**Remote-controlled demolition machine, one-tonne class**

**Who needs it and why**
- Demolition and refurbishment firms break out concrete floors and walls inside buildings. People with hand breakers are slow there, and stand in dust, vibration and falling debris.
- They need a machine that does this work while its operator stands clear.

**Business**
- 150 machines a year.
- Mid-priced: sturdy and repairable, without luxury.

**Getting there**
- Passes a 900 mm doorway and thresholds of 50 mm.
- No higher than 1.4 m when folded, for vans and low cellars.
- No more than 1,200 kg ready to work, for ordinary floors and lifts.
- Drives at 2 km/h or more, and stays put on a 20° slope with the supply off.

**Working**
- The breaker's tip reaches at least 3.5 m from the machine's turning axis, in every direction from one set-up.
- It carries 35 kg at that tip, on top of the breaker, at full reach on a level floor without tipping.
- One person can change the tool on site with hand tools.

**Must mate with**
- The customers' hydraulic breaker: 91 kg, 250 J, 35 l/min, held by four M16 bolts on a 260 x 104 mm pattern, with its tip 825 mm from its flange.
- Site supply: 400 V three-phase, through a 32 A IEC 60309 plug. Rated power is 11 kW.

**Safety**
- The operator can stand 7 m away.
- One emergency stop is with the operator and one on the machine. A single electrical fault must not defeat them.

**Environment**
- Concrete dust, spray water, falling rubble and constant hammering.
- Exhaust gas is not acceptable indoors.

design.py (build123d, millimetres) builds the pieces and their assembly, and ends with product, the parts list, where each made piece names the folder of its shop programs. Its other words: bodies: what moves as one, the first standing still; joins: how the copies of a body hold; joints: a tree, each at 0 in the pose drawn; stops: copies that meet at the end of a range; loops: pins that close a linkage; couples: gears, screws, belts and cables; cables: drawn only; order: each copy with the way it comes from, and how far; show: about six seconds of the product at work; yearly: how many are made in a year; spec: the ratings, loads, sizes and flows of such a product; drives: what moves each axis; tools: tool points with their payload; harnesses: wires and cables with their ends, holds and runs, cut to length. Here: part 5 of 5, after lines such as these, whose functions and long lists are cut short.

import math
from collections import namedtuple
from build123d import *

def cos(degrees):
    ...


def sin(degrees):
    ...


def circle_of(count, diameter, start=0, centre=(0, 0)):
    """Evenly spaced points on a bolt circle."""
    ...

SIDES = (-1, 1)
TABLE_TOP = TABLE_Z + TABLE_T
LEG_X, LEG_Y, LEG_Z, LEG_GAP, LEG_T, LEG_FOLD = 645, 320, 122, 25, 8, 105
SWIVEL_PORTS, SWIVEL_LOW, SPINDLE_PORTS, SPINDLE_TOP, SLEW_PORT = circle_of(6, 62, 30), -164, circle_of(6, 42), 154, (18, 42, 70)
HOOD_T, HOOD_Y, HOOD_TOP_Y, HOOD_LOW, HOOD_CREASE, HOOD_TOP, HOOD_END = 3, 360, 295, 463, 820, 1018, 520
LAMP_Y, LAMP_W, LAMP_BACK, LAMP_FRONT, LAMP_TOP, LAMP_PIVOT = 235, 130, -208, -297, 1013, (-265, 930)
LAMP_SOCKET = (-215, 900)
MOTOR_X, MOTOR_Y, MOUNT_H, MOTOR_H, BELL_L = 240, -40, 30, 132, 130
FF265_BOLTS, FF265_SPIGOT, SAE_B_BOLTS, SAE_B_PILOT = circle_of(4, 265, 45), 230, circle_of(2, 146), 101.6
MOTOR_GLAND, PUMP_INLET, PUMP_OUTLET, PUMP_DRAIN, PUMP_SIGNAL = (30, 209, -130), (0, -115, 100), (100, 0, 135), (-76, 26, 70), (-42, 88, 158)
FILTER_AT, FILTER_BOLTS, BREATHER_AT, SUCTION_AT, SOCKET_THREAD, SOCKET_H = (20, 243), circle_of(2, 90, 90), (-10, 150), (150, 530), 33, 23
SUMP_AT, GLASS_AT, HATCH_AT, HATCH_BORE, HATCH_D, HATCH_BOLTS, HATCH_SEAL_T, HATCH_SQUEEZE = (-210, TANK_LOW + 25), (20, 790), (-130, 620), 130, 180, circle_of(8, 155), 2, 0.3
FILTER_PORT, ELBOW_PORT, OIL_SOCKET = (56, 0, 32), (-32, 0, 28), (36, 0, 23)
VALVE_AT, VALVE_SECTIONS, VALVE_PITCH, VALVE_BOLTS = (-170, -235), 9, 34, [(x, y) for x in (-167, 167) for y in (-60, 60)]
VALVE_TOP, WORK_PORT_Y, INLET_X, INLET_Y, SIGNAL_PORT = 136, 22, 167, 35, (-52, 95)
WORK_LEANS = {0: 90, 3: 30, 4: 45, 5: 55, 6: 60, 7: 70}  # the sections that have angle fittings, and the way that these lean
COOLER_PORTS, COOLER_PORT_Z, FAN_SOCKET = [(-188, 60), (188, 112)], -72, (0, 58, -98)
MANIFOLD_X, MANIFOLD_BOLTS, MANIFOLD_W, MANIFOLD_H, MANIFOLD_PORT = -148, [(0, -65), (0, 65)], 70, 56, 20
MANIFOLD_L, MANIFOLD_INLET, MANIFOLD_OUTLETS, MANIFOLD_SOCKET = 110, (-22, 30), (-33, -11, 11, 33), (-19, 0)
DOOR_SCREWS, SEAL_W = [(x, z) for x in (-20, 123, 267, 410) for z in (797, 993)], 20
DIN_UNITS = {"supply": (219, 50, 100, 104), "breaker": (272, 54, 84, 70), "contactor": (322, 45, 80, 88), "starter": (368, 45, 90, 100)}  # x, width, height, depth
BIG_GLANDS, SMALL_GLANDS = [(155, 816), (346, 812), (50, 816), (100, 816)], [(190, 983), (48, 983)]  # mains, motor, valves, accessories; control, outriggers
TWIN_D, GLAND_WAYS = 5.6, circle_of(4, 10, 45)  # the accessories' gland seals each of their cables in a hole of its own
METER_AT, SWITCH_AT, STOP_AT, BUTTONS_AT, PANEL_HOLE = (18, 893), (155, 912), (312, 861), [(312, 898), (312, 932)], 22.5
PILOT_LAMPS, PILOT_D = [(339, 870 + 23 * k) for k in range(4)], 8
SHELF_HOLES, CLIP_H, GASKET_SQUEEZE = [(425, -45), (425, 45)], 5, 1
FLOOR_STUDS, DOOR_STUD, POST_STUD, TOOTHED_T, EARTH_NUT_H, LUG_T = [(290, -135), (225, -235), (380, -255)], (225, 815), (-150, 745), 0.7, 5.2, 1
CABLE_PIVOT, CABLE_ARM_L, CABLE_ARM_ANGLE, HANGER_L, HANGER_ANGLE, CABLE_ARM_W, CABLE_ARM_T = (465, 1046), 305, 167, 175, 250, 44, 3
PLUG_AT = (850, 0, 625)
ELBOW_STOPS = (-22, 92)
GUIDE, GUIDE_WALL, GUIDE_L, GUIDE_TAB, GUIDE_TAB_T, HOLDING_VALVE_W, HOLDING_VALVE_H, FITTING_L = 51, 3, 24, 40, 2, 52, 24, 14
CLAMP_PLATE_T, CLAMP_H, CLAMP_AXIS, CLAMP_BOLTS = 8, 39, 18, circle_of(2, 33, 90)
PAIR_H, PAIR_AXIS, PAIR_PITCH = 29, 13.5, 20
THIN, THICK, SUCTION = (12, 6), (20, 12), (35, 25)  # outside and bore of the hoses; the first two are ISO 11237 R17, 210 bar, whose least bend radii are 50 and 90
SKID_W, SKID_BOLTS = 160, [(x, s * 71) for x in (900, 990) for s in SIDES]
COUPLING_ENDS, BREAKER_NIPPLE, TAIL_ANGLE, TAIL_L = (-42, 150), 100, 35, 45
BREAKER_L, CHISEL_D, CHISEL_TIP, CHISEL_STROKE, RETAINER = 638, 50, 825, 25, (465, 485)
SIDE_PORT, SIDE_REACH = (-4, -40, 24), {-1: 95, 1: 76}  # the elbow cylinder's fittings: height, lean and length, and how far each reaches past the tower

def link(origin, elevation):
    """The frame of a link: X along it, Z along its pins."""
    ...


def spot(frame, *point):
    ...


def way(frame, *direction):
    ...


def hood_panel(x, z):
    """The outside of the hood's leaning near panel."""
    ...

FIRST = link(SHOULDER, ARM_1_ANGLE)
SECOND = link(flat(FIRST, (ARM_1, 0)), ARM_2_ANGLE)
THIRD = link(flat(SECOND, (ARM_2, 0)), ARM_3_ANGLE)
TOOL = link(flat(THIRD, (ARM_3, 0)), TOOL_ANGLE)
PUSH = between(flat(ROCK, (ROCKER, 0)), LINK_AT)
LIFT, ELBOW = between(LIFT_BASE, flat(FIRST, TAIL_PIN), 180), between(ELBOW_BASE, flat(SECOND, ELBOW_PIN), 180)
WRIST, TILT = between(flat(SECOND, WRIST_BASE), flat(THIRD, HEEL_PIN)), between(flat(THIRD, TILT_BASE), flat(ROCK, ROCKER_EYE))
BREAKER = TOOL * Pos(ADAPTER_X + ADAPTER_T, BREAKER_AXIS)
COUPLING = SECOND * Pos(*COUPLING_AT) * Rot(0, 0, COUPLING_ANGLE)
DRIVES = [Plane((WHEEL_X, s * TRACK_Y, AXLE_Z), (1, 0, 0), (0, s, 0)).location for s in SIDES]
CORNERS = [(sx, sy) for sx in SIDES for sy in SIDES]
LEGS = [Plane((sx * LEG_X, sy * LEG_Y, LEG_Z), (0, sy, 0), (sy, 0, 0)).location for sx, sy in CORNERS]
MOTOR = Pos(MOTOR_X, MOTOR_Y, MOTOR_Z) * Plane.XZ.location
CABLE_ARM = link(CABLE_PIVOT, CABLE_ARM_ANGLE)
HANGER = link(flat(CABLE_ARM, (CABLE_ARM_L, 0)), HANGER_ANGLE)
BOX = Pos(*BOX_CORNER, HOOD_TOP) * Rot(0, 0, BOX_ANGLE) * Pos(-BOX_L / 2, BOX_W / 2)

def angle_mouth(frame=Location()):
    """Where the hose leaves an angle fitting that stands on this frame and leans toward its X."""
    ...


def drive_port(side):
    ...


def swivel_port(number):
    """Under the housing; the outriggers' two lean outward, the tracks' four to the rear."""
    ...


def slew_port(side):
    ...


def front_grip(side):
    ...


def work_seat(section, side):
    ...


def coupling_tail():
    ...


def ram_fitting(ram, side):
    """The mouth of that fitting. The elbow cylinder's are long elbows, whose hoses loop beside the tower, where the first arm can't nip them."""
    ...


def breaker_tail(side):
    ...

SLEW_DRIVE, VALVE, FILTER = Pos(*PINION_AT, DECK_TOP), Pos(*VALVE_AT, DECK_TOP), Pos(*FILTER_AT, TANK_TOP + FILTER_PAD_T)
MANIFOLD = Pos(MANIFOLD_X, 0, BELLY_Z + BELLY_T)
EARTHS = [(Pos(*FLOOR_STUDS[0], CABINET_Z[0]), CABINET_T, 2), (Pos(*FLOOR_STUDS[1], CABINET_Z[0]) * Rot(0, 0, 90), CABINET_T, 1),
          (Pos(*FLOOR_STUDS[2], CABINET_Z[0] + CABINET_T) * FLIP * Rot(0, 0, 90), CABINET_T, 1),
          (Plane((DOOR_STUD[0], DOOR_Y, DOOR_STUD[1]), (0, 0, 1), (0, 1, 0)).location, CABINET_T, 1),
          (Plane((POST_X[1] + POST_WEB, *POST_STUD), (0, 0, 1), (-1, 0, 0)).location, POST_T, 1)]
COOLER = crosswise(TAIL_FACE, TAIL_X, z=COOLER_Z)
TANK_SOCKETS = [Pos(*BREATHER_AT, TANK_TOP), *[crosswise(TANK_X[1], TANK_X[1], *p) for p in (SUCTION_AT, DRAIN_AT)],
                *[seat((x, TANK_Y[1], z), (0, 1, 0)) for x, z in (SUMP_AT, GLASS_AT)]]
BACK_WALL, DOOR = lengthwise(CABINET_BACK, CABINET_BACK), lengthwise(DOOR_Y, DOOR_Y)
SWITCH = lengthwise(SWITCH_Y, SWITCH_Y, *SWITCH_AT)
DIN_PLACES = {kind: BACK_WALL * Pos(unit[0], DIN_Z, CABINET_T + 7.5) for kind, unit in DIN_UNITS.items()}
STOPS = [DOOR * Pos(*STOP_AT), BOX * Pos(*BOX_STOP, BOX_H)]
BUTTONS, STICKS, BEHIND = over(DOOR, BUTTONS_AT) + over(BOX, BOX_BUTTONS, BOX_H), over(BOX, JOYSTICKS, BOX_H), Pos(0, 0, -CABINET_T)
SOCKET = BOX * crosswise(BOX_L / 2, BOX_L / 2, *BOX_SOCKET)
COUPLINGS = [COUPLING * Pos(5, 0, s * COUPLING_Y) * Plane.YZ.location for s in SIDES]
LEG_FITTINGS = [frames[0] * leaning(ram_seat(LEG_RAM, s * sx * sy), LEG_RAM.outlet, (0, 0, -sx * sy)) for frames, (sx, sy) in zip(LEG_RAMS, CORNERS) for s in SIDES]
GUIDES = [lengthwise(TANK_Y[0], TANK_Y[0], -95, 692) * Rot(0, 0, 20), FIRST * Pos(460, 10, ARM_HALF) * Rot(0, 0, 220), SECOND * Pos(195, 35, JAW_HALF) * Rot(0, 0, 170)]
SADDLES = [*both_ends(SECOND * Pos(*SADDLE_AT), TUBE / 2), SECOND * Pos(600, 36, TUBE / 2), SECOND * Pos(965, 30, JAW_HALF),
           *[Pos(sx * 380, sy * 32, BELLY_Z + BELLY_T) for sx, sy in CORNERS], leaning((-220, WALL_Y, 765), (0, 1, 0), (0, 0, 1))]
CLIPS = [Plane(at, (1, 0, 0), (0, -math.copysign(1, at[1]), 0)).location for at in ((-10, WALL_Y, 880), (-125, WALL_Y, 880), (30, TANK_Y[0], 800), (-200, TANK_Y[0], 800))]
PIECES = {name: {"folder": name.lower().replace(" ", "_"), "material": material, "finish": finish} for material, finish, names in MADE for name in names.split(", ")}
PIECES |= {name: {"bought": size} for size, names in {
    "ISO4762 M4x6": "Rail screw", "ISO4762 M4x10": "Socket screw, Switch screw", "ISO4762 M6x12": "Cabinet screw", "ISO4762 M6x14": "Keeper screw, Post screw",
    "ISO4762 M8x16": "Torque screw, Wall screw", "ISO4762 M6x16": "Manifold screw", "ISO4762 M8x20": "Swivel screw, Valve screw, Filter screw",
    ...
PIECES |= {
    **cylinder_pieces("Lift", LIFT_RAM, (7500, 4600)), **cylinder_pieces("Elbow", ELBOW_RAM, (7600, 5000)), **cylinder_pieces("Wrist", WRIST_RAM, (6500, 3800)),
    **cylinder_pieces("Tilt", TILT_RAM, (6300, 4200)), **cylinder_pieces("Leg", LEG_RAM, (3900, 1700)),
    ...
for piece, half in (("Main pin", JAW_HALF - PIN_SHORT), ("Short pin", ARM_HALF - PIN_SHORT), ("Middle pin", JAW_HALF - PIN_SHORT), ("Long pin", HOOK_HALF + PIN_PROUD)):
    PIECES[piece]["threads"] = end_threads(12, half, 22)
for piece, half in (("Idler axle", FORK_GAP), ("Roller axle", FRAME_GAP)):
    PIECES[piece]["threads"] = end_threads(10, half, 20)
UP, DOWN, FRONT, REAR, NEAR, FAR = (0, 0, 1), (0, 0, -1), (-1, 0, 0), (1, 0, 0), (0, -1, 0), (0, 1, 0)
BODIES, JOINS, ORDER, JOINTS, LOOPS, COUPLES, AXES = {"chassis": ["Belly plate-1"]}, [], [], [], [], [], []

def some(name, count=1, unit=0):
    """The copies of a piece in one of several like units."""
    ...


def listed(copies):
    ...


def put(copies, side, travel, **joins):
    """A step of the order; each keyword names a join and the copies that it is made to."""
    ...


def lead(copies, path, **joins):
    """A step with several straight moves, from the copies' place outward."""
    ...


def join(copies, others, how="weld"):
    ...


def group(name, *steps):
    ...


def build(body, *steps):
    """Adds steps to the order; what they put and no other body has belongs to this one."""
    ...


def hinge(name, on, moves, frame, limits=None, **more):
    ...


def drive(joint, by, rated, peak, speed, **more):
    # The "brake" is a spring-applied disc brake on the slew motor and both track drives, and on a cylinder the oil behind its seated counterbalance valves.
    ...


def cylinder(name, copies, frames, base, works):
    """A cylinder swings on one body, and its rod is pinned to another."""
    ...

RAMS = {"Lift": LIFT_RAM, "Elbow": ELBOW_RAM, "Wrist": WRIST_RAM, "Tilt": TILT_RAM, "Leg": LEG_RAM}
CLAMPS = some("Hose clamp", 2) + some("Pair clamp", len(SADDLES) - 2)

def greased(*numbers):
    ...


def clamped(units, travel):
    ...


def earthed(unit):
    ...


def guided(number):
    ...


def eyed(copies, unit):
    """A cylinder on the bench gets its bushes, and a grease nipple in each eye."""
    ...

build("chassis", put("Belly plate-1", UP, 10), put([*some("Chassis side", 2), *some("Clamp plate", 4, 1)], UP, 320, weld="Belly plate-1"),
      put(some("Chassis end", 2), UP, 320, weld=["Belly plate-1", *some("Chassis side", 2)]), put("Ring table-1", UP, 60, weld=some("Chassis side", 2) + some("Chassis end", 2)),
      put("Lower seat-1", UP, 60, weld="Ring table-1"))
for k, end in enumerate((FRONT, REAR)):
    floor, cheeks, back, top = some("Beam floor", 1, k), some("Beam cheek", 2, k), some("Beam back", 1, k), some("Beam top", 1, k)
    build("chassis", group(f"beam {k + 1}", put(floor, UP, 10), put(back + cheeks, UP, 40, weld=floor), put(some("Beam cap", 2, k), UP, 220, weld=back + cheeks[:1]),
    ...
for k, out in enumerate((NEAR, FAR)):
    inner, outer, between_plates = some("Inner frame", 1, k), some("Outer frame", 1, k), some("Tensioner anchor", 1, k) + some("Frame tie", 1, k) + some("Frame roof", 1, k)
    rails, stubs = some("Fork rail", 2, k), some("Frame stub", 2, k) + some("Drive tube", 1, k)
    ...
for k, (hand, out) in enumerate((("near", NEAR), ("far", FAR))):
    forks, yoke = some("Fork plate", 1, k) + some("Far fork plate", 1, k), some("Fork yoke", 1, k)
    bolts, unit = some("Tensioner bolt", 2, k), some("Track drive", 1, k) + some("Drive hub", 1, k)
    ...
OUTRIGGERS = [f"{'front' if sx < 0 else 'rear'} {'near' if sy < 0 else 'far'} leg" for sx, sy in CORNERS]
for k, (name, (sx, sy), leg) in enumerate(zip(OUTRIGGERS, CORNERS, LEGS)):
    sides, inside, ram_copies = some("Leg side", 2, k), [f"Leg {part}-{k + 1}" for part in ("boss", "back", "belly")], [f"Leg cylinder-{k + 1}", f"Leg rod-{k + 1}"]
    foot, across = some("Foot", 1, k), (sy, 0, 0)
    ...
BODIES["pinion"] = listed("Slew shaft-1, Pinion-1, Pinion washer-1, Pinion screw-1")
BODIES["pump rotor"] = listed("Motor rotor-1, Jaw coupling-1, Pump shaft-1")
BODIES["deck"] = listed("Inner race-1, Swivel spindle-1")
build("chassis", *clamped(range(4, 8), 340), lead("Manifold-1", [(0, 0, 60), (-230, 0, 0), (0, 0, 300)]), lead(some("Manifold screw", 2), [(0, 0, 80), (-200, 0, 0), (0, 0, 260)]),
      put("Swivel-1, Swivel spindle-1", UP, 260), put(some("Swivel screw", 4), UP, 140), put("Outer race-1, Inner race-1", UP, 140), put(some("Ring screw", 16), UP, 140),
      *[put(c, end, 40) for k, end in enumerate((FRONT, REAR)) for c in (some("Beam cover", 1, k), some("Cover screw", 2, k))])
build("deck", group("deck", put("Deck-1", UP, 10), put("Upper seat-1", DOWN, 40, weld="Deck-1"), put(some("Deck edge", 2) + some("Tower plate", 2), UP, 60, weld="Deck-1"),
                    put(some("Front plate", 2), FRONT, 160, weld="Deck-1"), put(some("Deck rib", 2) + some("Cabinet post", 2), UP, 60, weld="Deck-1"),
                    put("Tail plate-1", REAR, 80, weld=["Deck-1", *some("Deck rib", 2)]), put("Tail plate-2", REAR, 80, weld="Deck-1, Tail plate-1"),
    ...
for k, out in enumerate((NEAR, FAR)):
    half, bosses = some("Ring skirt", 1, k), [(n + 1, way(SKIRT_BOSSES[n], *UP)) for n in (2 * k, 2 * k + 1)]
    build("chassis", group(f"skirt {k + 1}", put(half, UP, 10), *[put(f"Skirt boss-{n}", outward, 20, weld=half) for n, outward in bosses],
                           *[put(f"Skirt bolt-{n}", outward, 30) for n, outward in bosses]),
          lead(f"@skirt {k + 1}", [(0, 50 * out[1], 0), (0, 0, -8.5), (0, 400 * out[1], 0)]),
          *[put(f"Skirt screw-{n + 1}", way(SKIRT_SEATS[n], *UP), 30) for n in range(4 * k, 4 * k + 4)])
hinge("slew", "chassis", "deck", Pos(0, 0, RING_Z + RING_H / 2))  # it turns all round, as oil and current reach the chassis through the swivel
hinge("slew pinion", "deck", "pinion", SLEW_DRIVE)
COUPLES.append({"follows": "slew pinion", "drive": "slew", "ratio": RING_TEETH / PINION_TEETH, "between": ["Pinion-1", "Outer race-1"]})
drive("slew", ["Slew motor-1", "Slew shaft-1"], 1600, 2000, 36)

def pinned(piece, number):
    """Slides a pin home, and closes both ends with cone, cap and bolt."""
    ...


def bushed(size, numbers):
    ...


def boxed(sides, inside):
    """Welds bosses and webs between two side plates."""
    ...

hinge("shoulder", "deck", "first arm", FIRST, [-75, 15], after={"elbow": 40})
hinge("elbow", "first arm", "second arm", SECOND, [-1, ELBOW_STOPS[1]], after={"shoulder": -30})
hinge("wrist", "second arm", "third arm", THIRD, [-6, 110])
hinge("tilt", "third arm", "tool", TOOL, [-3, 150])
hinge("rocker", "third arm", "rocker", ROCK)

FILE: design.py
hinge("push link", "rocker", "push link", PUSH[0])
LOOPS.append({"between": ["push link", "tool"], "at": spot(PUSH[1], 0, 0), "axis": FAR})
for name, frames, base, works in (("Lift", LIFT, "deck", "first arm"), ("Elbow", ELBOW, "deck", "second arm"), ("Wrist", WRIST, "second arm", "third arm"), ("Tilt", TILT, "third arm", "rocker")):
    cylinder(name.lower(), [f"{name} cylinder-1", f"{name} rod-1"], frames, base, works)
BODIES["tilt barrel"] += ["Guard doubler-1"]
build("tilt barrel", group("tilt guard", put("Tilt guard-1", UP, 10), put("Guard doubler-1", FRONT, 30, weld="Tilt guard-1")))
BODIES["elbow barrel"] += ["Elbow guard-1"]
for k, (name, frames, guard) in enumerate((("Elbow", ELBOW, "Elbow guard-1"), ("Tilt", TILT, "@tilt guard"))):
    screws, outward = some("Guard screw", 4, k), way(frames[0], 0, 1, 0)
    BODIES[f"{name.lower()} barrel"] += screws[:2]
    build(f"{name.lower()} rod", group(f"{name.lower()} cylinder", *eyed([f"{name} cylinder-1", f"{name} rod-1"], 2 * k + 1), put(some("Rod guard", 1, k), outward, 100),
                                       put(guard, outward, 100), put(screws, outward, 40)))
for k, name in enumerate(("Lift", "Wrist")):
    build(f"{name.lower()} rod", group(f"{name.lower()} cylinder", *eyed([f"{name} cylinder-1", f"{name} rod-1"], 2 * k)))
# Torques at 165 bar, the elbow's cylinder pushing and the others pulling: "rated" on the shortest lever and "peak" on the longest
drive("shoulder", ["Lift cylinder-1", "Lift rod-1"], 6300, 9900, 25)
drive("elbow", ["Elbow cylinder-1", "Elbow rod-1"], 6300, 12700, 25, **{"with": "shoulder"})
drive("wrist", ["Wrist cylinder-1", "Wrist rod-1"], 2300, 4500, 35)
drive("tilt", ["Tilt cylinder-1", "Tilt rod-1"], 1250, 3000, 50)

build("first arm", group("first arm", put("First arm side-1", UP, 10), put("Stop pad-1", FAR, 40, weld="First arm side-1, Main boss-2"),
                         *[put(c, FAR, 180, weld=some("First arm side", 2)) for c in some("Main boss", 2) + some("First arm web", 2)],
                         put("Stop pad-2", FAR, 60, weld="First arm side-2, Main boss-2"), put("First arm side-2", FAR, 60), put("Guide stud-2", FAR, 20, weld="First arm side-2"),
                         *bushed("Main", (1, 2)), *greased(5, 6), *guided(2)), put("@first arm", UP, 260))
pinned("Main pin", 1)
build("deck", put("@lift cylinder", (1, 0, 0.5), 200))
pinned("Middle pin", 1)
pinned("Short pin", 1)
tube = "Second arm tube-1"
build("second arm", group("second arm", put(tube, UP, 10), put(some("Cylinder lug", 2), DOWN, 40, weld=tube), put("Skid plate-1", UP, 40, weld=tube),
                          *[put([f"{name}-{n}" for name in ("Elbow cheek", "Wrist cheek", "Coupling bracket", "Clamp plate")], side, 40, weld=tube) for n, side in ((1, NEAR), (2, FAR))],
                          *[put(f"Elbow stop-{n}", way(SECOND, 0, 1, 0), 120, weld=[tube, f"Elbow cheek-{n}"]) for n in (1, 2)],
                          *[put(f"Elbow stop-{n + 2}", way(SECOND, 0, 1, 0), 120, weld=f"Elbow stop-{n}") for n in (1, 2)],
                          put("Guide stud-3", FAR, 20, weld="Elbow cheek-2"), put("Clamp plate-3", FAR, 20, weld=tube), put("Clamp plate-4", FAR, 20, weld="Wrist cheek-2"), *guided(3),
                          put(some("Skid bolt", len(SKID_BOLTS)), way(SECOND, 0, -1, 0), 30)),
      put("@second arm", (-0.3, 0, 1), 220))
pinned("Main pin", 2)
build("deck", {"put": ["@elbow cylinder"], "path": [[-130, 0, -20], [0, 0, -80], [0, -200, 0]]})
pinned("Middle pin", 2)
pinned("Short pin", 2)
# The third arm is fitted out on a trestle with its linkage and the breaker, and then pinned on.
trestle = len(ORDER)
build("third arm", *boxed(some("Third arm side", 2), some("Main boss", 2, 1) + ["Small boss-1"] + some("Third arm web", 2)), *bushed("Main", (3, 4)), *bushed("Small", [1]),
      *greased(7, 8, 10), put("@tilt cylinder", FRONT, 200))
pinned("Short pin", 5)

build("tool", group("hitch", *boxed(some("Hitch plate", 2), ["Hitch bar-1"])), put("@hitch", (1, 0, -0.5), 150))
pinned("Main pin", 4)
build("push link", group("push link", *boxed(some("Link plate", 2), ["Small boss-2", "Main boss-5"]), *bushed("Small", [2]), *bushed("Main", [5]), *greased(9, 11)), put("@push link", DOWN, 90))
build("tool", put("Link sleeve-1", NEAR, 180, press=some("Hitch plate", 2)))
build("rocker", put("Rocker-1", NEAR, 60), put("Rocker-2", FAR, 60))
for n in (3, 4, 5):
    pinned("Middle pin", n)
build("tool", group("adapter", put("Adapter plate-1", UP, 10), put(some("Adapter hook", 2), FRONT, 40, weld="Adapter plate-1"), put("Adapter bar-1", UP, 100, weld=some("Adapter hook", 2))),
      lead("@adapter", [way(TOOL, 0, -55, 0), way(TOOL, 220, 0, 0)]))
pinned("Long pin", 1)
BODIES["chisel"] = ["Chisel-1"]
build("tool", put("Breaker-1, Chisel-1", REAR, 60), lead(some("Breaker bolt", 4), [way(TOOL, 58, 0, 0)]))
ORDER[trestle:] = [*[s for s in ORDER[trestle:] if "group" in s], group("third arm", *[s for s in ORDER[trestle:] if "put" in s]), put("@third arm", (-1, 0, 0.05), 1200)]
pinned("Main pin", 3)
build("second arm", put("@wrist cylinder", DOWN, 160))
pinned("Short pin", 3)
pinned("Short pin", 4)
build("second arm", put(some("Tool coupling", 2), way(COUPLING, 1, 0, 0), 60), put(some("Coupling nut", 2), way(COUPLING, -1, 0, 0), 50))
build("second arm", *clamped(range(4), 50))

# Power pack, tank and valves
hinge("pump drive", "deck", "pump rotor", MOTOR)
drive("pump drive", ["Motor-1", "Motor rotor-1"], 72, 180, 8700, brake=False)
build("deck", *earthed(4), put("Cooler-1", FAR, 600), put(some("Cooler screw", 4), REAR, 100), put(some("Rubber mount", 4), UP, 40),
      group("power pack", put("Motor-1, Motor rotor-1", UP, 10), put("Jaw coupling-1", NEAR, 80, press="Motor rotor-1"), put("Bell housing-1", NEAR, 140),
            *[lead(f"Bell screw-{n}", [(0, 32, 0), (x, 0, 0)]) for n, (x, _) in enumerate(FF265_BOLTS, 1)],
            put("Pump-1, Pump shaft-1", NEAR, 80), put(some("Pump screw", 2), NEAR, 50)),
      put("@power pack", UP, 600), put(some("Mount bolt", 4), UP, 27),
      group("tank", put("Tank tub-1", UP, 10), put("Tank lid-1", UP, 320, weld="Tank tub-1"), put("Tank side-1", NEAR, 40, weld="Tank tub-1, Tank lid-1"),
            put("Far tank side-1", FAR, 40, weld="Tank tub-1, Tank lid-1"), put(some("Tank runner", 2), DOWN, 40, weld="Tank tub-1"),
            put("Tank socket-1, Filter pad-1", UP, 40, weld="Tank lid-1"), put("Tank socket-2, Tank socket-3", REAR, 40, weld="Tank tub-1"),
            put("Tank socket-4, Tank socket-5, Hatch ring-1", FAR, 40, weld="Far tank side-1"), put("Guide stud-1", NEAR, 20, weld="Tank side-1"), *guided(1),
            put("Hatch seal-1, Sight glass-1, Sump plug-1", FAR, 40), put("Hatch cover-1", FAR, 40), put(some("Hatch screw", len(HATCH_BOLTS)), FAR, 40),
            put("Suction elbow-1, Drain elbow-1", REAR, 40), put("Breather-1, Return filter-1", UP, 260), put(some("Filter screw", 2), UP, 90)),
      lead("@tank", [(0, 70, 0), (-12.5, 0, 0), (0, 250, 0)]), put(some("Tank screw", 4)[::2], UP, 500), lead(some("Tank screw", 4)[1::2], [(0, 0, 40), (0, 80, 0)]),
      group("bay wall", put("Bay wall-1", UP, 10), put(some("Clinch nut", 2, 10), FAR, 20, press="Bay wall-1"), put("Clamp plate-9", FAR, 20, weld="Bay wall-1")),
      put("@bay wall", UP, 800), put(some("Wall screw", 2), UP, 60), put("Hose trim-1", NEAR, 280),
      lead("Pair clamp-7", [(0, 5, 0), (0, 0, 140)]), lead("Pair bolt-7", [(0, 38, 0), (35, 0, 0), (0, 0, 120), (0, -300, 0)]),
      *[lead(some("Cable clip", 2, n), [(0, -3 * s, 0), (0, 0, 140)], glue=on) for n, (s, on) in enumerate(zip(SIDES, ("Bay wall-1", "Tank side-1")))],
      lead("Valve block-1", [(0, 0, 30), (0, -240, 0)]), put(some("Valve screw", 4), UP, 150))


# Cabinet; the mains plug dangles from the cable arm.
BODIES["plug"] = listed("Mains plug-1, Plug nose-1")
hinge("plug swing", "deck", "plug", link(PLUG_AT[::2], 0), slack=True)  # it hangs on its cable and swings any way
build("deck", group("cabinet frame", put("Cabinet frame-1", UP, 10), put(some("Clinch nut", len(DOOR_SCREWS), 1), FAR, 20, press="Cabinet frame-1")),
      group("main switch", put("Switch bracket-1", UP, 10), put(some("Clinch nut", 2, 9), UP, 20, press="Switch bracket-1"), put("Main switch-1", NEAR, 40), put(some("Switch screw", 2), FAR, 30)),
      group("cabinet", put("Cabinet-1", UP, 10), put("Cabinet end-1", FRONT, 50, weld="Cabinet-1, Cabinet frame-1"), put("Cabinet end-2", REAR, 50, weld="Cabinet-1, Cabinet frame-1"),
            put("@cabinet frame", NEAR, 30), put(some("Standoff", 6) + some("Small clinch nut", 2), FAR, 20, press="Cabinet-1"),
            put([*some("Large gland", 3), "Multiple gland-1", *some("Small gland", 2)], FAR, 30),
            *[lead(some("Clinch nut", 2, n), [(0, 0, 50), (-40 * s, 0, 0), (0, -200, 0)], press="Cabinet-1") for n, s in zip((2, 3), SIDES)],
            put("Cabinet drain-1", DOWN, 30), lead("Small gland nut-3", [(0, 0, 40), (0, -100, 0)]),
            *[lead(nuts, [(0, -30, 0), (0, 0, z), (0, -170, 0)]) for nuts, z in ((some("Large gland nut", 4), 30), (some("Small gland nut", 2), -30))], put("DIN rail-1", NEAR, 200),
            put(some("Rail screw", 2), NEAR, 200), put("Controller board-1", NEAR, 200), put(some("Board screw", 6), NEAR, 200), *earthed(0), *earthed(1), *earthed(2),
            lead("@main switch", [(0, 0, 25), (0, -120, 0)]), put(some("Bracket screw", 2), DOWN, 30)),
      put("@cabinet", NEAR, 300), put(some("Post screw", 4), DOWN, 30), put(some("Cabinet screw", 2), NEAR, 200),
      put("Contactor-1, Soft starter-1, Circuit breaker-1, Power supply-1", NEAR, 200, snap="DIN rail-1"),
      group("cable arm", put("Cable arm-1", UP, 10), *[put(c, side, 20, weld="Cable arm-1") for c, side in zip(some("Hinge cheek", 2), (FAR, NEAR))]),
      put(some("Grommet", 2), UP, 30), put("@cable arm", UP, 80), put("Pivot sleeve-1", FRONT, 50), put("Pivot sleeve-2", REAR, 50), put("Cable hanger-1", REAR, 80),
      put(some("Cable arm bolt", 2), NEAR, 90), put(some("Cable arm nut", 2), FAR, 40), put("Mains plug-1, Plug nose-1", DOWN, 60),
      group("door", put("Cabinet door-1", UP, 10), put("Door gasket-1", FAR, 30, glue="Cabinet door-1"), put("Switch plate-1", NEAR, 30),
            put("Switch knob-1, Hour meter-1, Stop button-1, Push button-1, Push button-2", NEAR, 30), put(some("Pilot lamp", len(PILOT_LAMPS)), NEAR, 40, snap="Cabinet door-1"),
            put([*some("Meter nut", 2), "Contact block-1", "Contact block-3", "Contact block-4"], FAR, 30), *earthed(3)),
      put("@door", NEAR, 120), put(some("Door screw", len(DOOR_SCREWS)), NEAR, 60))
join("Cabinet frame-1", "Cabinet-1")

# Hood, control box and breaker
hood_steps = [put("Hood bridge-1", UP, 10)]
for k, (hand, out) in enumerate((("Near", NEAR), ("Far", FAR))):
    side, front, guard = f"{hand} hood side-1", f"{hand} hood front-1", f"Lamp guard-{k + 1}"
    hood_steps += [put(side, out, 40, weld="Hood bridge-1"), put(front, FRONT, 340, weld=side), put(some("Upper rub rail", 1, k) + some("Lower rub rail", 1, k), out, 20, weld=side),
                   put(guard, UP, 260, weld=front), put(some("Lamp roof", 1, k), UP, 20, weld=guard), put(f"Clinch nut-{17 + k}", REAR, 30, press=front)]
box_end_way = way(BOX, 1, 0, 0)
build("deck", group("hood", *hood_steps, put("Switch trim-1, Button trim-1", tuple(hood_panel(0, HOOD_CREASE).z_dir), 30), put(some("Lamp", 2), FRONT, 140),
                    put("Lamp screw-1, Lamp screw-3", NEAR, 40), put("Lamp screw-2, Lamp screw-4", FAR, 40), put(some("Grip trim", 2), tuple(front_grip(1).z_dir), 30)),
      lead("@hood", [(0, 0, 380), (0, 16, 0), (0, 0, 420)]), put(some("Hood screw", 2), UP, 40), put(some("Nose washer", 2), FRONT, 40), put(some("Nose screw", 2), FRONT, 40),
      group("box tray", put("Box tray-1", UP, 10), put("Coder board-1", UP, 40), put(some("Coder screw", 4), UP, 40)),
      group("control box", put("Box shell-1", UP, 10), put("Box end-1, Box socket end-1", DOWN, 120, weld="Box shell-1"), put("Belt bow-1", box_end_way, 20, weld="Box socket end-1"),
            put("Belt bow-2", UP, 20, weld="Box shell-1"),
            *[lead(some("Clinch nut", 2, n), [(0, 0, 20), way(BOX, x, 0, 0), (0, 0, -80)], press=end) for n, x, end in ((0, 50, "Box end-1"), (1, -50, "Box socket end-1"))],
            lead(some("Small clinch nut", 2, 1), [way(BOX, -50, 0, 0), (0, 0, -120)], press="Box socket end-1"),
            put([*some("Joystick", 2), "Stop button-2", *some("Push button", 6)[2:]], UP, 30),
            *[lead(some("Joystick base", 1, n), [(0, 0, -20), way(BOX, -20 * s, 0, 0), (0, 0, -110)]) for n, s in enumerate(SIDES)],
            put(["Contact block-2", *some("Contact block", 4, 1)], DOWN, 130),
            put("Box socket-1", box_end_way, 30), put(some("Socket screw", 2), box_end_way, 50), put("@box tray", DOWN, 60), put(some("Tray washer", 4), DOWN, 40),
            put(some("Tray screw", 4), DOWN, 40)),
      put("@control box", UP, 240), put("Box plug-1", box_end_way, 40, snap="Box socket-1"), {"put": ["Belt-1"], "in_place": "threaded"})
join("Box tray-1", "Near hood side-1, Hood bridge-1", "rests")
JOINTS.append({"name": "blow", "type": "slide", "on": "tool", "moves": "chisel", "at": spot(BREAKER, BREAKER_L, 0), "axis": way(TOOL, 1, 0, 0), "range": [-CHISEL_STROKE, 0]})
drive("blow", ["Breaker-1", "Chisel-1"], 10000, 10000, 8000, brake=False)  # the piston's blow of 250 J as a push over the chisel's travel


# ---- Wiring
# 400 V, 22 A: plug, reversing main switch, circuit breaker of 25 A, contactor, soft starter, motor; 6 mm2 throughout. Earth wires join plug, cabinet, motor, door and deck.
# 24 V, 10 A: from two phases behind the circuit breaker through the power supply to the controller's J1, where each branch has its fuse: F1 5 A for the valves (3.6 A at work),
# F2 2 A for the controls (+24V_BOX, 0.6 A), F3 5 A for the fan (2.5 A), F4 3 A for the lamps (1.7 A), and behind F1, F5 3 A for the 4 A slip ring (+24V_LEGS, 0.6 A a leg).
# Emergency stop: each of both buttons opens two channels, A from 24 V to relay K1 and B from relay K2 to 0 V. Both relays hold themselves, and only the start button resets them,
# through the contactor's mirror contact. In series they feed the valve coils (+24V_SAFE: J3 and J8, 0.6 A each) and the contactor (+24V_RUN: J6).
# J6 also supplies the soft starter, whose trip contact lies before the contactor's coil; the contactor's make contact gives it the run command.
# J5: fan 2.5 A, two lamps of 0.8 A, oil switch. J4: the control box, 24 V and RS-485. J2: the door's buttons, lamps and hour meter. J8: the legs' selector, through the slip ring.

COILS, SELECTORS = [f"COIL_{n + 1}" for n in range(2 * VALVE_SECTIONS)], [f"LEG_{n + 1}" for n in range(len(LEGS))]
DOOR_NETS = {"stop": ["STOP_A1", "STOP_A2", "STOP_B1", "STOP_B2"], "start": ["+24V_BOX", "START"], "light": ["LIGHT", "GND"], "meter": ["HEALTHY", "RUN"],
             "lamp1": ["+24V_BOX", "GND"], "lamp2": ["+24V_RUN", "GND"], "lamp3": ["HEALTHY", "GND"], "lamp4": ["HEALTHY", "RUN"]}  # power, stops reset, no trip, pump on
MOTOR_CONTROLS = [("+24V_BOX", "starter.1"), ("GND", "starter.2"), ("+24V_RUN", "starter.4"), ("HEALTHY", "starter.5"),  # A1, A2, 95, 96
                  ("HEALTHY", "coil.1"), ("RUN", "coil.2"), ("START", "coil.3"), ("MIRROR", "coil.4"), ("+24V_RUN", "coil.5")]  # A1, A2, 21, 22, 13
PINS = {"J1": ["+24V_IN", "GND"], "J2": [net for nets in DOOR_NETS.values() for net in nets], "J3": [*COILS, "+24V_SAFE", "+24V_SAFE"],
        "J4": ["+24V_BOX", "GND", "A", "B", "STOP_A1", "STOP_B1"], "J5": ["+24V_FAN", "+24V_LAMPS", "+24V_LAMPS", "OIL", "FAN", "LAMPS", "LAMPS", "GND"],
        "J6": [net for net, _ in MOTOR_CONTROLS], "J8": [*SELECTORS, "+24V_LEGS"]}
CODER_PINS = {"J1": PINS["J4"], **{f"J{n + 1}": ["+5V", "GND", f"X_{n}", f"Y_{n}", f"TOP_{n}"] for n in (1, 2)}, "J4": ["+24V_BOX", "STOP_A1", "STOP_B1", "GND"],
              "J5": [net for n in range(4) for net in (f"KEY_{n + 1}", "GND")]}

AWG20, AWG22, MOTOR_AMPS = "AWG20 blue 600 V", "AWG22 blue", 22
THREADED = {"fitted_in_place": True}  # the housing goes on once the cable is through its gland
PHASES = {"L1": "brown", "L2": "black", "L3": "grey"}


def wire_end(copy, by, at, out, **more):
    return {"on": copy, "by": by, "at": at, "out": out, **more}


def header(reference, board="Controller board-1"):
    return {"board": board, "ref": reference}


def terminals(copy, kind, side, depth=48, pitch=12):
    """A row of screw terminals on top of a rail unit, or under it."""
    return wire_end(copy, "ferrule", spot(DIN_PLACES[kind], 0, side * DIN_UNITS[kind][2] / 2, depth), (0, 0, side), row=REAR, pitch=pitch)


def contacts(number, side):
    frame = (STOPS + BUTTONS)[number - 1]
    return wire_end(f"Contact block-{number}", "ferrule", spot(frame, *[15 * v for v in side], -27), way(frame, *side, 0), row=way(frame, 0, 0, 1), pitch=6)


def earth_lug(unit, out):
    frame, sheet, _ = EARTHS[unit]
    return wire_end(some("Earth nut", 2, unit)[0], "ring M6", spot(frame, 0, 0, sheet + TOOTHED_T + EARTH_NUT_H), out, row=way(frame, *UP))


def gland_hold(copy, point):
    return {"by": copy, "at": spot(BACK_WALL, *point, -14), "along": NEAR}


def stripped(point):
    return {"by": "strip", "body": "deck", "at": spot(BACK_WALL, *point, 16), "along": NEAR}


def tie(copy, frame, *point):
    return {"tie": copy, "at": spot(frame, *point), "along": way(frame, 1, 0, 0)}


def clipped(copy, frame, height):
    return {"by": copy, "at": spot(frame, 0, 0, height), "along": way(frame, 1, 0, 0)}


def arm_ties(y, radius):
    """Ties on the cable arm and behind its hanger."""
    return {"low": tie("Cable hanger-1", HANGER, HANGER_L - 25, -24 - radius, y), "high": tie("Cable arm-1", CABLE_ARM, CABLE_ARM_L - 90, -22 - radius, y),
            "root": tie("Cable arm-1", CABLE_ARM, 80, -22 - radius, y)}


def phases(stage, start, finish):
    return [[f"{net}_{stage}", f"{start}.{n}", f"{finish}.{n}", f"6 mm2 {colour}", MOTOR_AMPS] for n, (net, colour) in enumerate(PHASES.items(), 1)]


def power_cable(stage, start, finish):
    cores = [[f"{net}_{stage}", str(n), str(n), colour, MOTOR_AMPS] for n, (net, colour) in enumerate(PHASES.items(), 1)]
    return {"kind": "4x6 rubber cable", "d": 13.4, "from": start, "to": finish, "cores": cores + [["PE", "4", "4", "green-yellow"]]}


def numbered(nets, amps):
    return [[net, str(n), str(n), "black", amps] for n, net in enumerate(nets, 1)]


def twin(finish, pin, amps):
    """A two-core cable from one column of the controller's J5."""
    return {"kind": "2x0.75 cable", "d": TWIN_D, "from": "board", "to": finish,
            "cores": [[PINS["J5"][p - 1], str(p), str(n), colour, amps] for n, p, colour in ((1, pin, "brown"), (2, pin + 4, "blue"))]}


SPARE_CABLE = [(x, y, 6 + 1.3 * k) for k, (x, y) in enumerate((circle_of(8, 560, 135, (1250, -450))[::-1] * 5)[:37])]
HARNESSES = [
    {"name": "Power", "after": "Mains plug-1",  # the site's extension lead and its residual-current device are left out
     "ends": {"plug": wire_end("Plug nose-1", "screw", PLUG_AT, UP, drawn="Mains plug-1"), "in": stripped(BIG_GLANDS[0]), "out": stripped(BIG_GLANDS[1]),
              "switch": wire_end("Main switch-1", "ferrule", spot(SWITCH, 0, -27, 42), DOWN, row=REAR, pitch=14), "starter": terminals("Soft starter-1", "starter", -1),
              "earth": earth_lug(0, NEAR), "motor": wire_end("Motor-1", "screw", spot(MOTOR, *MOTOR_GLAND), UP)},
     "holds": {**arm_ties(-10, 6.7), "inlet": gland_hold("Large gland-1", BIG_GLANDS[0]), "outlet": gland_hold("Large gland-2", BIG_GLANDS[1]),
               "stocking": {"at": spot(Pos(*PLUG_AT), 0, 0, 78), "along": UP}},
     "runs": [["plug", 78, "stocking"], {"via": ["stocking", 287, "low"], "cover": "grey braid"},
              ["low", 300, (790, -10, 1142), "high", 136, "root", 630, (465, -28, 1085), (425, -45, 1013), (390, -25, 880), (220, -5, 820), "inlet", 30, "in"],
              ["in", 175, (155, -205, 825), "switch"], ["in", 215, (175, -165, 810), (225, -180, 800), (280, -180, 797), "earth"], ["out", 160, (350, -175, 798), (320, -205, 797), "earth"],
              ["starter", 63, "out", 30, "outlet", 300, (345, -20, 840), (305, 40, 915), "motor"]],
     "wires": [*phases("IN", "in", "switch"), *phases("MOTOR", "starter", "out"), *[["PE", f"{cable}.4", "earth.1", "6 mm2 green-yellow"] for cable in ("in", "out")]],
     "cables": [power_cable("IN", "plug", "in"), power_cable("MOTOR", "out", "motor")]},
    {"name": "Switch link", "after": "Contactor-1",
     "ends": {"switch": wire_end("Main switch-1", "ferrule", spot(SWITCH, 0, 27, 30), UP, row=REAR, pitch=14), "breaker": terminals("Circuit breaker-1", "breaker", 1, 40, 18)},
     "runs": [["switch", 185, (180, -218, 978), (245, -180, 980), "breaker"]], "wires": phases("ON", "switch", "breaker")},
    {"name": "Fused link", "after": "Contactor-1",
     "ends": {"breaker": terminals("Circuit breaker-1", "breaker", -1, 40, 18), "contactor": terminals("Contactor-1", "contactor", -1, 40), "supply": terminals("Power supply-1", "supply", -1, 25)},
     "runs": [["breaker", 95, (297, -157, 820), "contactor"], ["breaker", 90, (243, -150, 818), "supply"]],
     "wires": phases("FUSED", "breaker", "contactor") + [[f"L{n}_FUSED", f"breaker.{n}", f"supply.{n}", f"4 mm2 {PHASES[f'L{n}']}", 1] for n in (1, 2)]},
    {"name": "Starter link", "after": "Contactor-1", "ends": {"contactor": terminals("Contactor-1", "contactor", 1, 40), "starter": terminals("Soft starter-1", "starter", 1)},
     "runs": [["contactor", 90, (345, -160, 972), "starter"]], "wires": phases("RUN", "contactor", "starter")},
    *[{"name": f"{title} earth", "after": "Contactor-1", "ends": {"a": earth_lug(unit, REAR), "b": earth_lug(unit + 2, out)}, "runs": [["a", *via, "b"]],
       "wires": [["PE", "a.1", "b.1", "6 mm2 flex green-yellow"]]}
      for title, unit, out, via in (("Door", 1, REAR, [330, (350, -225, 805), (395, -240, 825), (350, -258, 830)]), ("Deck", 2, NEAR, [125, (415, -225, 748)]))],
    {"name": "24 V", "after": "Contactor-1", "ends": {"supply": terminals("Power supply-1", "supply", 1, 30), "board": header("J1")},
     "runs": [{"via": ["supply", 95, (205, -165, 962), (180, -168, 957), "board"], "cover": "sleeve"}],
     "wires": [[net, f"supply.{n}", f"board.{n}", f"1.5 mm2 {colour} 600 V", 8] for n, net, colour in zip((1, 2), PINS["J1"], ("red", "blue"))]},
    {"name": "Motor control", "after": "Contactor-1",
     "ends": {"board": header("J6"), "coil": terminals("Contactor-1", "contactor", -1, 64, 7), "starter": terminals("Soft starter-1", "starter", -1, 76, 7)},
     "holds": {"fork": {"at": (290, -205, 822), "along": REAR}},
     "runs": [{"via": ["board", 170, (195, -172, 850), (240, -200, 826), "fork"], "cover": "sleeve"}, ["fork", 55, "coil"], ["fork", 100, (345, -205, 818), "starter"]],
     "wires": [*[[net, f"board.{n}", to, AWG20, 0.3] for n, (net, to) in enumerate(MOTOR_CONTROLS, 1)], ["GO", "coil.6", "starter.3", AWG20, 0.01]]},
    {"name": "Door", "after": "Contactor-1",  # it lies in a long loop, so that the door can be stood beside the cabinet
     "ends": {"board": header("J2"), "stop": contacts(1, (-1, 0)), "start": contacts(3, (-1, 0)), "light": contacts(4, (-1, 0)),
              "meter": wire_end("Hour meter-1", "ferrule", spot(DOOR, *METER_AT, -14), FAR, row=UP, pitch=8),
              **{f"lamp{n}": wire_end(f"Pilot lamp-{n}", "lead", spot(DOOR, *at, -24), FAR, row=UP, pitch=3) for n, at in enumerate(PILOT_LAMPS, 1)}},
     "holds": {"fork": {"at": (105, -255, 962), "along": REAR}, "fan": {"at": (245, -245, 905), "along": REAR}},
     "runs": [{"via": ["board", 380, (5, -190, 920), (0, -205, 840), (35, -235, 850), (55, -250, 935), "fork", 170, (180, -255, 960), "fan"], "cover": "spiral"},
              ["fork", 145, (55, -225, 935), "meter"], ["fan", 70, "stop"], ["fan", 50, "start"], ["fan", 60, "light"],
              *[["fan", 125, (315, -226, z), f"lamp{n}"] for n, (_, z) in enumerate(PILOT_LAMPS, 1)]],
     "wires": [[PINS["J2"][n], f"board.{n + 1}", to, AWG22 + " 600 V", 0.1] for n, to in enumerate(f"{end}.{k + 1}" for end, nets in DOOR_NETS.items() for k in range(len(nets)))]},
    {"name": "Selector, deck", "after": "Contactor-1",
     "ends": {"board": header("J8") | THREADED | {"keyed": "grey housing"}, "ring": wire_end("Swivel spindle-1", "M12 5", (0, 0, TABLE_TOP + SPINDLE_TOP), UP)},
     "holds": {"gland": gland_hold("Small gland-2", SMALL_GLANDS[1])},
     "runs": [["board", 300, (80, -190, 958), (60, -205, 978), (48, -170, 983), "gland", 510, (36, -25, 950), (0, 15, 780), "ring"]],
     "cables": [{"kind": "5x0.75 cable", "d": 7.4, "from": "board", "to": "ring", "cores": numbered(PINS["J8"], 2.4)}]},
    {"name": "Selector, chassis", "after": "Swivel screw-1",
     "ends": {"ring": wire_end("Swivel-1", "M12 5", (0, 0, TABLE_TOP + SWIVEL_LOW), DOWN),
              "block": wire_end("Manifold-1", "M12 5", spot(MANIFOLD, *MANIFOLD_SOCKET, MANIFOLD_H + MANIFOLD_PORT), UP)},
     "runs": [["ring", 350, (-35, 0, 112), (-72, 0, 160), (-85, 0, 250), (-125, 0, 275), "block"]],
     "cables": [{"kind": "5x0.75 cable", "d": 7.4, "from": "ring", "to": "block", "cores": numbered(PINS["J8"], 2.4)}]},
    {"name": "Valves", "after": "Contactor-1", "ends": {"board": header("J3") | THREADED, "valve": wire_end("Valve block-1", "M23 20", spot(VALVE, INLET_X, 0, VALVE_TOP), UP)},
     "holds": {"gland": gland_hold("Large gland-3", BIG_GLANDS[2])},
     "runs": [["board", 330, (70, -200, 890), (60, -245, 840), (52, -195, 800), "gland", 430, (62, -25, 778), (72, -90, 735), (40, -190, 725), "valve"]],
     "cables": [{"kind": "20x0.75 cable", "d": 13.2, "from": "board", "to": "valve", "cores": numbered(PINS["J3"], 0.6)}]},
    {"name": "Accessories", "after": "Contactor-1",
     "ends": {"board": header("J5"), "fan": wire_end("Cooler-1", "Deutsch 2", spot(COOLER, *FAN_SOCKET), UP, row=FAR, keyed="black housing") | THREADED,
              "oil": wire_end("Breather-1", "M12 4", spot(TANK_SOCKETS[0] * Pos(0, 0, SOCKET_H), *OIL_SOCKET), REAR) | THREADED,
              **{f"lamp{n}": wire_end(f"Lamp-{n}", "Deutsch 2", (LAMP_SOCKET[0], s * LAMP_Y, LAMP_SOCKET[1]), REAR, row=FAR, keyed="grey housing",
                    after="Hood screw-1") | THREADED for n, s in enumerate(SIDES, 1)}},
     "holds": {**{f"way{n}": gland_hold("Multiple gland-1", (BIG_GLANDS[3][0] + x, BIG_GLANDS[3][1] + z)) for n, (x, z) in enumerate(GLAND_WAYS, 1)},
               "fork": {"at": spot(BACK_WALL, *BIG_GLANDS[3], 45), "along": FAR}, **{f"clip{n}": clipped(f"Cable clip-{n}", clip, CLIP_H) for n, clip in enumerate(CLIPS, 1)}},
     "runs": [{"via": ["board", 206, (112, -195, 875), (106, -225, 838), (102, -190, 812), "fork"], "cover": "ties"},
              ["fork", 60, "way1", 335, (104, -40, 822), (115, 60, 880), (110, 125, 945), "oil"],
              ["fork", 60, "way2", 250, (96, -50, 826), (96, -35, 860), (70, -85, 880), "clip1", 116, "clip2", 220, (-190, -110, 880), (-185, -160, 895), (-168, -205, 900), "lamp1"],
              ["fork", 60, "way3", 243, (96, 50, 812), "clip3", 231, "clip4", 280, (-255, 105, 815), (-225, 145, 850), (-180, 175, 890), (-168, 210, 900), "lamp2"],
              ["fork", 60, "way4", 435, (112, -35, 806), (170, -5, 785), (330, 0, 785), (400, 0, 785), "fan"]],
     "cables": [twin("fan", 1, 2.5), twin("lamp1", 2, 0.8), twin("lamp2", 3, 0.8), twin("oil", 4, 0.01)]},
    {"name": "Control cable",  # 10 m lie on the floor behind the machine, so that the operator stands well outside the arm's reach
     "ends": {"board": header("J4") | THREADED | {"after": "Contactor-1"},
              "box": wire_end("Box socket-1", "heavy-duty 6", spot(SOCKET, 0, -62, 58), (0, -0.2, -1), drawn="Box plug-1", amps=10)},
     "holds": {**arm_ties(10, 4.4), "gland": gland_hold("Small gland-1", SMALL_GLANDS[0])},
     "runs": [["board", 340, (100, -190, 935), (150, -240, 960), (200, -190, 985), "gland", 515, (260, 10, 965), (380, 45, 950), (425, 45, 1013), (470, 25, 1085),
           "root", 136, "high", 298, (790, 10, 1140), "low",
               10000, (915, -30, 620), (900, -200, 200), *SPARE_CABLE, (1000, -620, 10), (850, -330, 130),
               (720, -215, 245), (590, -250, 260), (470, -375, 400), (400, -385, 760), (345, -360, 920), "box"]],
     "cables": [{"kind": "6x0.5 screened twisted-pair cable", "d": 8.8, "from": "board", "to": "box", "cores": numbered(PINS["J4"], 0.2)}]},
]
for title, reference, far, length in (("Box socket", "J1", wire_end("Box socket-1", "solder", spot(SOCKET, 0, 0, -10), way(SOCKET, 0, 0, -1), row=way(SOCKET, 1, 0, 0), pitch=3), 135),
                                      *[(f"Joystick {n}", f"J{n + 1}", wire_end(f"Joystick base-{n}", "JST XH 5", spot(stick, 0, 0, -46), DOWN,
                                            row=way(BOX, 1, 0, 0)), 115) for n, stick in enumerate(STICKS, 1)],
                                      ("Box stop", "J4", contacts(2, (1, 0)), 120)):
    HARNESSES.append({"name": title, "after": "Socket screw-1", "ends": {"board": header(reference, "Coder board-1"), "far": far}, "runs": [["board", length, "far"]],
                      "wires": [[net, f"board.{n}", f"far.{n}", AWG22, 0.2] for n, net in enumerate(CODER_PINS[reference], 1)]})
HARNESSES.append({"name": "Box buttons", "after": "Socket screw-1",
                  "ends": {"board": header("J5", "Coder board-1"), **{f"key{n}": contacts(n + 5, side) for n, side in enumerate(((-1, 0), (-1, 0), (0, -1), (0, -1)))}},
                  "holds": {"fork": {"at": spot(BOX, -38, 20, 58), "along": UP}},
                  "runs": [["board", 80, "fork"], *[["fork", length, f"key{n}"] for n, length in enumerate((45, 85, 60, 135))]],
                  "wires": [[net, f"board.{n + 1}", f"key{n // 2}.{n % 2 + 1}", AWG22, 0.01] for n, net in enumerate(CODER_PINS["J5"])]})


# ---- Hoses
# Tank, pump (up to 40 l/min and 165 bar, together limited to the motor's 11 kW), valve block, cooler, filter, tank. The pump's case drains to the tank.
# The valve's sections from the front: elbow, shoulder, wrist, breaker, tilt, outriggers, both tracks, slew.

def fitting(copy, frame, point, out):
    return wire_end(copy, "fitting", spot(frame, *point), way(frame, *out))


def mouth(copy, frame):
    return fitting(copy, frame, (0, 0, 0), UP)


def work_port(section, side):
    frame = VALVE * work_seat(section, side)
    return mouth("Valve block-1", angle_mouth(frame) if section in WORK_LEANS else frame)


def ram_port(copy, frame, side):
    return mouth(copy, frame * ram_fitting(RAMS[copy.split()[0]], side).location)


def hose(size, start, finish):
    return {"kind": f"black wire-braid hydraulic hose DN{size[1]}", "colour": "black", "d": size[0], "from": start, "to": finish}


def guide(number):
    return clipped(f"Hose guide-{number}", GUIDES[number - 1], GUIDE / 2 + GUIDE_WALL)

def saddle(number, side=0):
    """The bore of a hose clamp, or one of a twin clamp's two."""
    return clipped(CLAMPS[number - 1], SADDLES[number - 1] * Pos(0, side * PAIR_PITCH / 2), CLAMP_PLATE_T + (PAIR_AXIS if side else CLAMP_AXIS))


def line(name, after, size, start, finish, *via, holds=(), **lay):
    run = {"via": ["a", *via, "b"], **lay}
    HARNESSES.append({"name": name, "after": after, "ends": {"a": start, "b": finish}, "holds": dict(holds), "runs": [run], "cables": [hose(size, "a", "b")]})


PUMP_FRAME, BELOW, ABOVE = MOTOR * Pos(0, 0, BELL_L), "Swivel screw-1", "Valve screw-1"
PRESSURE, RETURN = (fitting("Valve block-1", VALVE, (INLET_X, s * INLET_Y, VALVE_TOP), UP) for s in SIDES)
COOLER_IN, COOLER_OUT = (fitting("Cooler-1", COOLER, (*port, COOLER_PORT_Z), DOWN) for port in COOLER_PORTS)
line("Suction", ABOVE, SUCTION, fitting("Suction elbow-1", TANK_SOCKETS[1] * Pos(0, 0, SOCKET_H), ELBOW_PORT, FRONT), fitting("Pump-1", PUMP_FRAME, PUMP_INLET, DOWN),
     440, (104, -30, 510), (140, -105, 492), (215, -190, 490))
line("Pressure", ABOVE, THICK, fitting("Pump-1", PUMP_FRAME, PUMP_OUTLET, FAR), PRESSURE, 530, (285, -302, 735), (160, -293, 770), (42, -278, 715))
line("Load signal", ABOVE, THIN, fitting("Valve block-1", VALVE, (INLET_X, *SIGNAL_PORT), (0.7, -0.5, 0.5)), fitting("Pump-1", PUMP_FRAME, PUMP_SIGNAL, FRONT), 275, (85, -335, 640))
line("Case drain", ABOVE, THICK, fitting("Pump-1", PUMP_FRAME, PUMP_DRAIN, (-cos(45), 0, -sin(45))), fitting("Drain elbow-1", TANK_SOCKETS[2] * Pos(0, 0, SOCKET_H), ELBOW_PORT, FRONT),
     460, (105, -130, 675), (110, -30, 730))
line("Return", ABOVE, THICK, RETURN, COOLER_IN, 545, (50, -198, 715), (180, -192, 753), (315, -190, 725))
line("Cooled return", ABOVE, THICK, COOLER_OUT, fitting("Return filter-1", FILTER, FILTER_PORT, REAR), 440, (345, 195, 785), (260, 215, 855), (180, 235, 925))
for n, (s, port) in enumerate(zip(SIDES, "AB")):
    line(f"Slew {port}", ABOVE, THIN, work_port(8, s), mouth("Slew motor-1", SLEW_DRIVE * angle_mouth(slew_port(s))),
         *((395, (-10, -256, 668), (48, -222, 702), (72, -155, 678), (63, -123, 608)), (352, (-20, -206, 661), (27, -174, 695), (72, -130, 664), (91, -121, 599)))[n])
    line(f"Shoulder {port}", ABOVE, THIN, work_port(1, s), ram_port("Lift cylinder-1", LIFT[0], s), 367 - 23 * s, (-215, -217 + 19 * s, 694 - 10 * s), (-117, -150 + 10 * s, 706 - 17 * s))
    line(f"Elbow {port}", ABOVE, THIN, work_port(0, s), ram_port("Elbow cylinder-1", ELBOW[0], s), 245 - 20 * s, (-285, -155 + 15 * s, 662), (-240 - 7 * s, -100 + 6 * s, 700), "saddle",
         692 - 24 * s, (-220 - 10 * s, -82, 900), (-310, -85 + 5 * s, 995 - 22 * s), (-395 + 8 * s, -SIDE_REACH[s], 870), holds={"saddle": saddle(9, -s)})
    for section, (name, first, lengths) in enumerate((("Outriggers", 2, (385, 325)), ("Far track", 0, (372, 340)), ("Near track", 4, (330, 305))), 5):
        line(f"{name} {port}, deck", ABOVE, THIN, work_port(section, s), fitting("Swivel spindle-1", Pos(0, 0, TABLE_TOP + SPINDLE_TOP), SPINDLE_PORTS[first + n], UP),
             lengths[n], (-165 + 19 * section, -125, 655 - 5 * s))
    far, legs, near = (mouth("Swivel-1", Pos(0, 0, TABLE_TOP) * angle_mouth(swivel_port(k))) for k in (2 - 2 * n, 4 - 3 * n, 3 + 2 * n))
    line(f"Outriggers {port}, chassis", BELOW, THIN, legs, fitting("Manifold-1", MANIFOLD, (MANIFOLD_INLET[0], s * (MANIFOLD_L / 2 + FITTING_L), MANIFOLD_INLET[1]), (0, s, 0)),
         325, (-5, 105 * s, 135), (-60, 150 * s, 115), (-135, 140 * s, 120))
    for k, (name, outlet, y) in enumerate((("Near track", near, -1), ("Far track", far, 1))):
        line(f"{name} {port}, chassis", BELOW, THIN, outlet, mouth(f"Track drive-{k + 1}", DRIVES[k] * angle_mouth(drive_port(s))),
             365 - 5 * s, (118 + 26 * s, (20 - 6 * s) * y, 127), (235 + 25 * s, 29 * y, 148))
for k, (name, (sx, sy)) in enumerate(zip(OUTRIGGERS, CORNERS)):
    for port, s in zip("AB", SIDES):  # A runs nearer the middle, and on to the fitting that lies further out
        outlet = (sx * (MANIFOLD_W / 2 + MANIFOLD_PORT), sy * MANIFOLD_OUTLETS[2 + (s > 0)], MANIFOLD_H / 2)
        line(f"{name.capitalize()} {port}", BELOW, THIN, fitting("Manifold-1", MANIFOLD, outlet, (sx, 0, 0)), mouth(f"Angle fitting-{2 * k + 1 + (s > 0)}", angle_mouth(LEG_FITTINGS[2 * k + (s > 0)])),
             179 if sx < 0 else 477, "saddle", 272 - 18 * s, (sx * 470, sy * (30 + 7 * s), 118), (sx * (560 - 12 * s), sy * 46, 120), holds={"saddle": saddle(k + 5, s * sy)})

# Six hoses climb the arm's far side as one wrapped bundle; the breaker's near one crosses under the second arm.
ARM_HOSES = [(THIN, "wrist1", 262), (THIN, "wrist2", 243), (THICK, "tool1", 191), (THICK, "tool2", 173), (THIN, "tilt1", 174), (THIN, "tilt2", 151)]
HARNESSES.append({
    "name": "Arm", "after": ABOVE,
    "ends": {**{f"port{n}": work_port(2 + n // 2, SIDES[n % 2]) for n in range(len(ARM_HOSES))},
             **{f"{name.lower()}{n}": ram_port(f"{name} cylinder-1", frames[0], s) for name, frames in (("Wrist", WRIST), ("Tilt", TILT)) for n, s in enumerate(SIDES, 1)},
             **{f"tool{n}": fitting(f"Tool coupling-{n}", c, (0, 0, COUPLING_ENDS[0]), DOWN) for n, c in enumerate(COUPLINGS, 1)}},
    "holds": {"gather": {"at": (-72, -150, 718), "along": (1, 0.65, 0.2)}, **{f"guide{n}": guide(n) for n in (1, 2, 3)}, **{f"saddle{n}": saddle(n) for n in (1, 2)},
              **{f"{name}{n}": saddle(number, s) for name, number in (("middle", 3), ("outer", 4)) for n, s in enumerate(SIDES, 1)}},
    "runs": [*[[f"port{n}", length, "gather"] for n, (_, _, length) in enumerate(ARM_HOSES)],
             {"via": ["gather", 334, (-14, -94, 730), (8, -16, 733), (-24, 56, 718), "guide1", 750, (-228, 85, 632), (-375, 84, 638), (-435, 80, 763), (-350, 77, 882), "guide2",
                      450, spot(FIRST, 560, 45, 92), spot(FIRST, 655, 4, 106), spot(SECOND, 95, 38, 100), "guide3"], "cover": "spiral"},
             *[["guide3", 510 - 17 * s, spot(SECOND, 355, -15, 112), spot(SECOND, 507 - 11 * s, -87, 122), f"wrist{n}"] for n, s in enumerate(SIDES, 1)],
             *[["guide3", 410, f"middle{n}", 368, f"outer{n}",
                525 + 10 * s, spot(SECOND, 1130, 10 + 10 * s, 95), spot(THIRD, 90, 70 + 8 * s, 70), spot(THIRD, 170, 75, 20 + 10 * s), f"tilt{n}"]
               for n, s in enumerate(SIDES, 1)],
             ["guide3", 440, spot(SECOND, 300, -35, 68), spot(SECOND, 365, -50, 0), spot(SECOND, 430, -46, -60), "saddle1"], ["guide3", 356, "saddle2"],
             *[{"via": [f"saddle{n}", 275, f"tool{n}"], "cover": "sleeve"} for n in (1, 2)]],
    "cables": [hose(size, f"port{n}", finish) for n, (size, finish, _) in enumerate(ARM_HOSES)]})
for n, (s, coupling) in enumerate(zip(SIDES, COUPLINGS), 1):  # each in one wrapped length, without a coupler half way
    line(f"Breaker {n}", ABOVE, THICK, fitting(f"Tool coupling-{n}", coupling * coupling_tail().location, (0, 0, TAIL_L), UP),
         fitting("Breaker-1", BREAKER * breaker_tail(s).location, (0, 0, TAIL_L), UP),
         1415, *[(x, s * y, z) for x, y, z in ((-1280, 110, 760), (-1435, 140, 390), (-1475, 160, 160), (-1415, 175, 55), (-1280, 180, 70))], cover="spiral")

product = {
    "name": "Remote-controlled demolition robot",
    "yearly": 150,
    "pieces": PIECES,
    "bodies": BODIES,
    "joins": JOINS,
    "joints": JOINTS,
    "loops": LOOPS,
    "couples": COUPLES,
    "stops": [{"joint": "blow", "at": at, "between": ["Chisel-1", "Breaker-1"]} for at in (-CHISEL_STROKE, 0)]
             + [{"joint": "elbow", "at": ELBOW_STOPS[1], "between": ["Elbow stop-1", "First arm side-1"]}],
    "drives": AXES,
    "tools": [{"on": "Chisel-1", "at": spot(BREAKER, CHISEL_TIP, 0), "payload_kg": 35}],  # with breaker and adapter, the rated 140 kg of tool
    "order": ORDER,
    "harnesses": HARNESSES,
    "cables": [{"d": 4, "finish": "steel", "through": [["deck", spot(HANGER, HANGER_L - 10, -24, -21), way(HANGER, 1, 0, 0)], ["plug", spot(Pos(*PLUG_AT), -8, -8), DOWN]]}],  # the plug's strain relief
    "show": [
        {"move": {"shoulder": 0, "elbow": 42, "wrist": 0, "tilt": 0}, "seconds": 0.8},
        {"move": {"slew": 30, "shoulder": -25, "elbow": 66, "wrist": 62, "tilt": 80}, "seconds": 1.5},
        {"move": {"shoulder": -45, "elbow": 66, "wrist": 38, "tilt": 54}, "seconds": 1},
        *[{"move": {"blow": at}, "seconds": 0.15} for at in (-CHISEL_STROKE, 0) * 3],
        {"move": {"slew": 0, "shoulder": 0, "elbow": 42, "wrist": 0, "tilt": 0}, "seconds": 1.2},
        {"move": {"shoulder": 0, "elbow": 5, "wrist": 0, "tilt": 0}, "seconds": 0.7},
        {"move": dict.fromkeys(OUTRIGGERS, LEG_FOLD), "seconds": 0.8},
        {"move": {"near track": 360, "far track": 360}, "seconds": 1},
    ],
    "spec": {"grams": 1087000, "volts": 400, "watts": 11000},  # 977 kg for the machine with its oil, and an estimate of 110 kg for breaker, adapter and control box
}
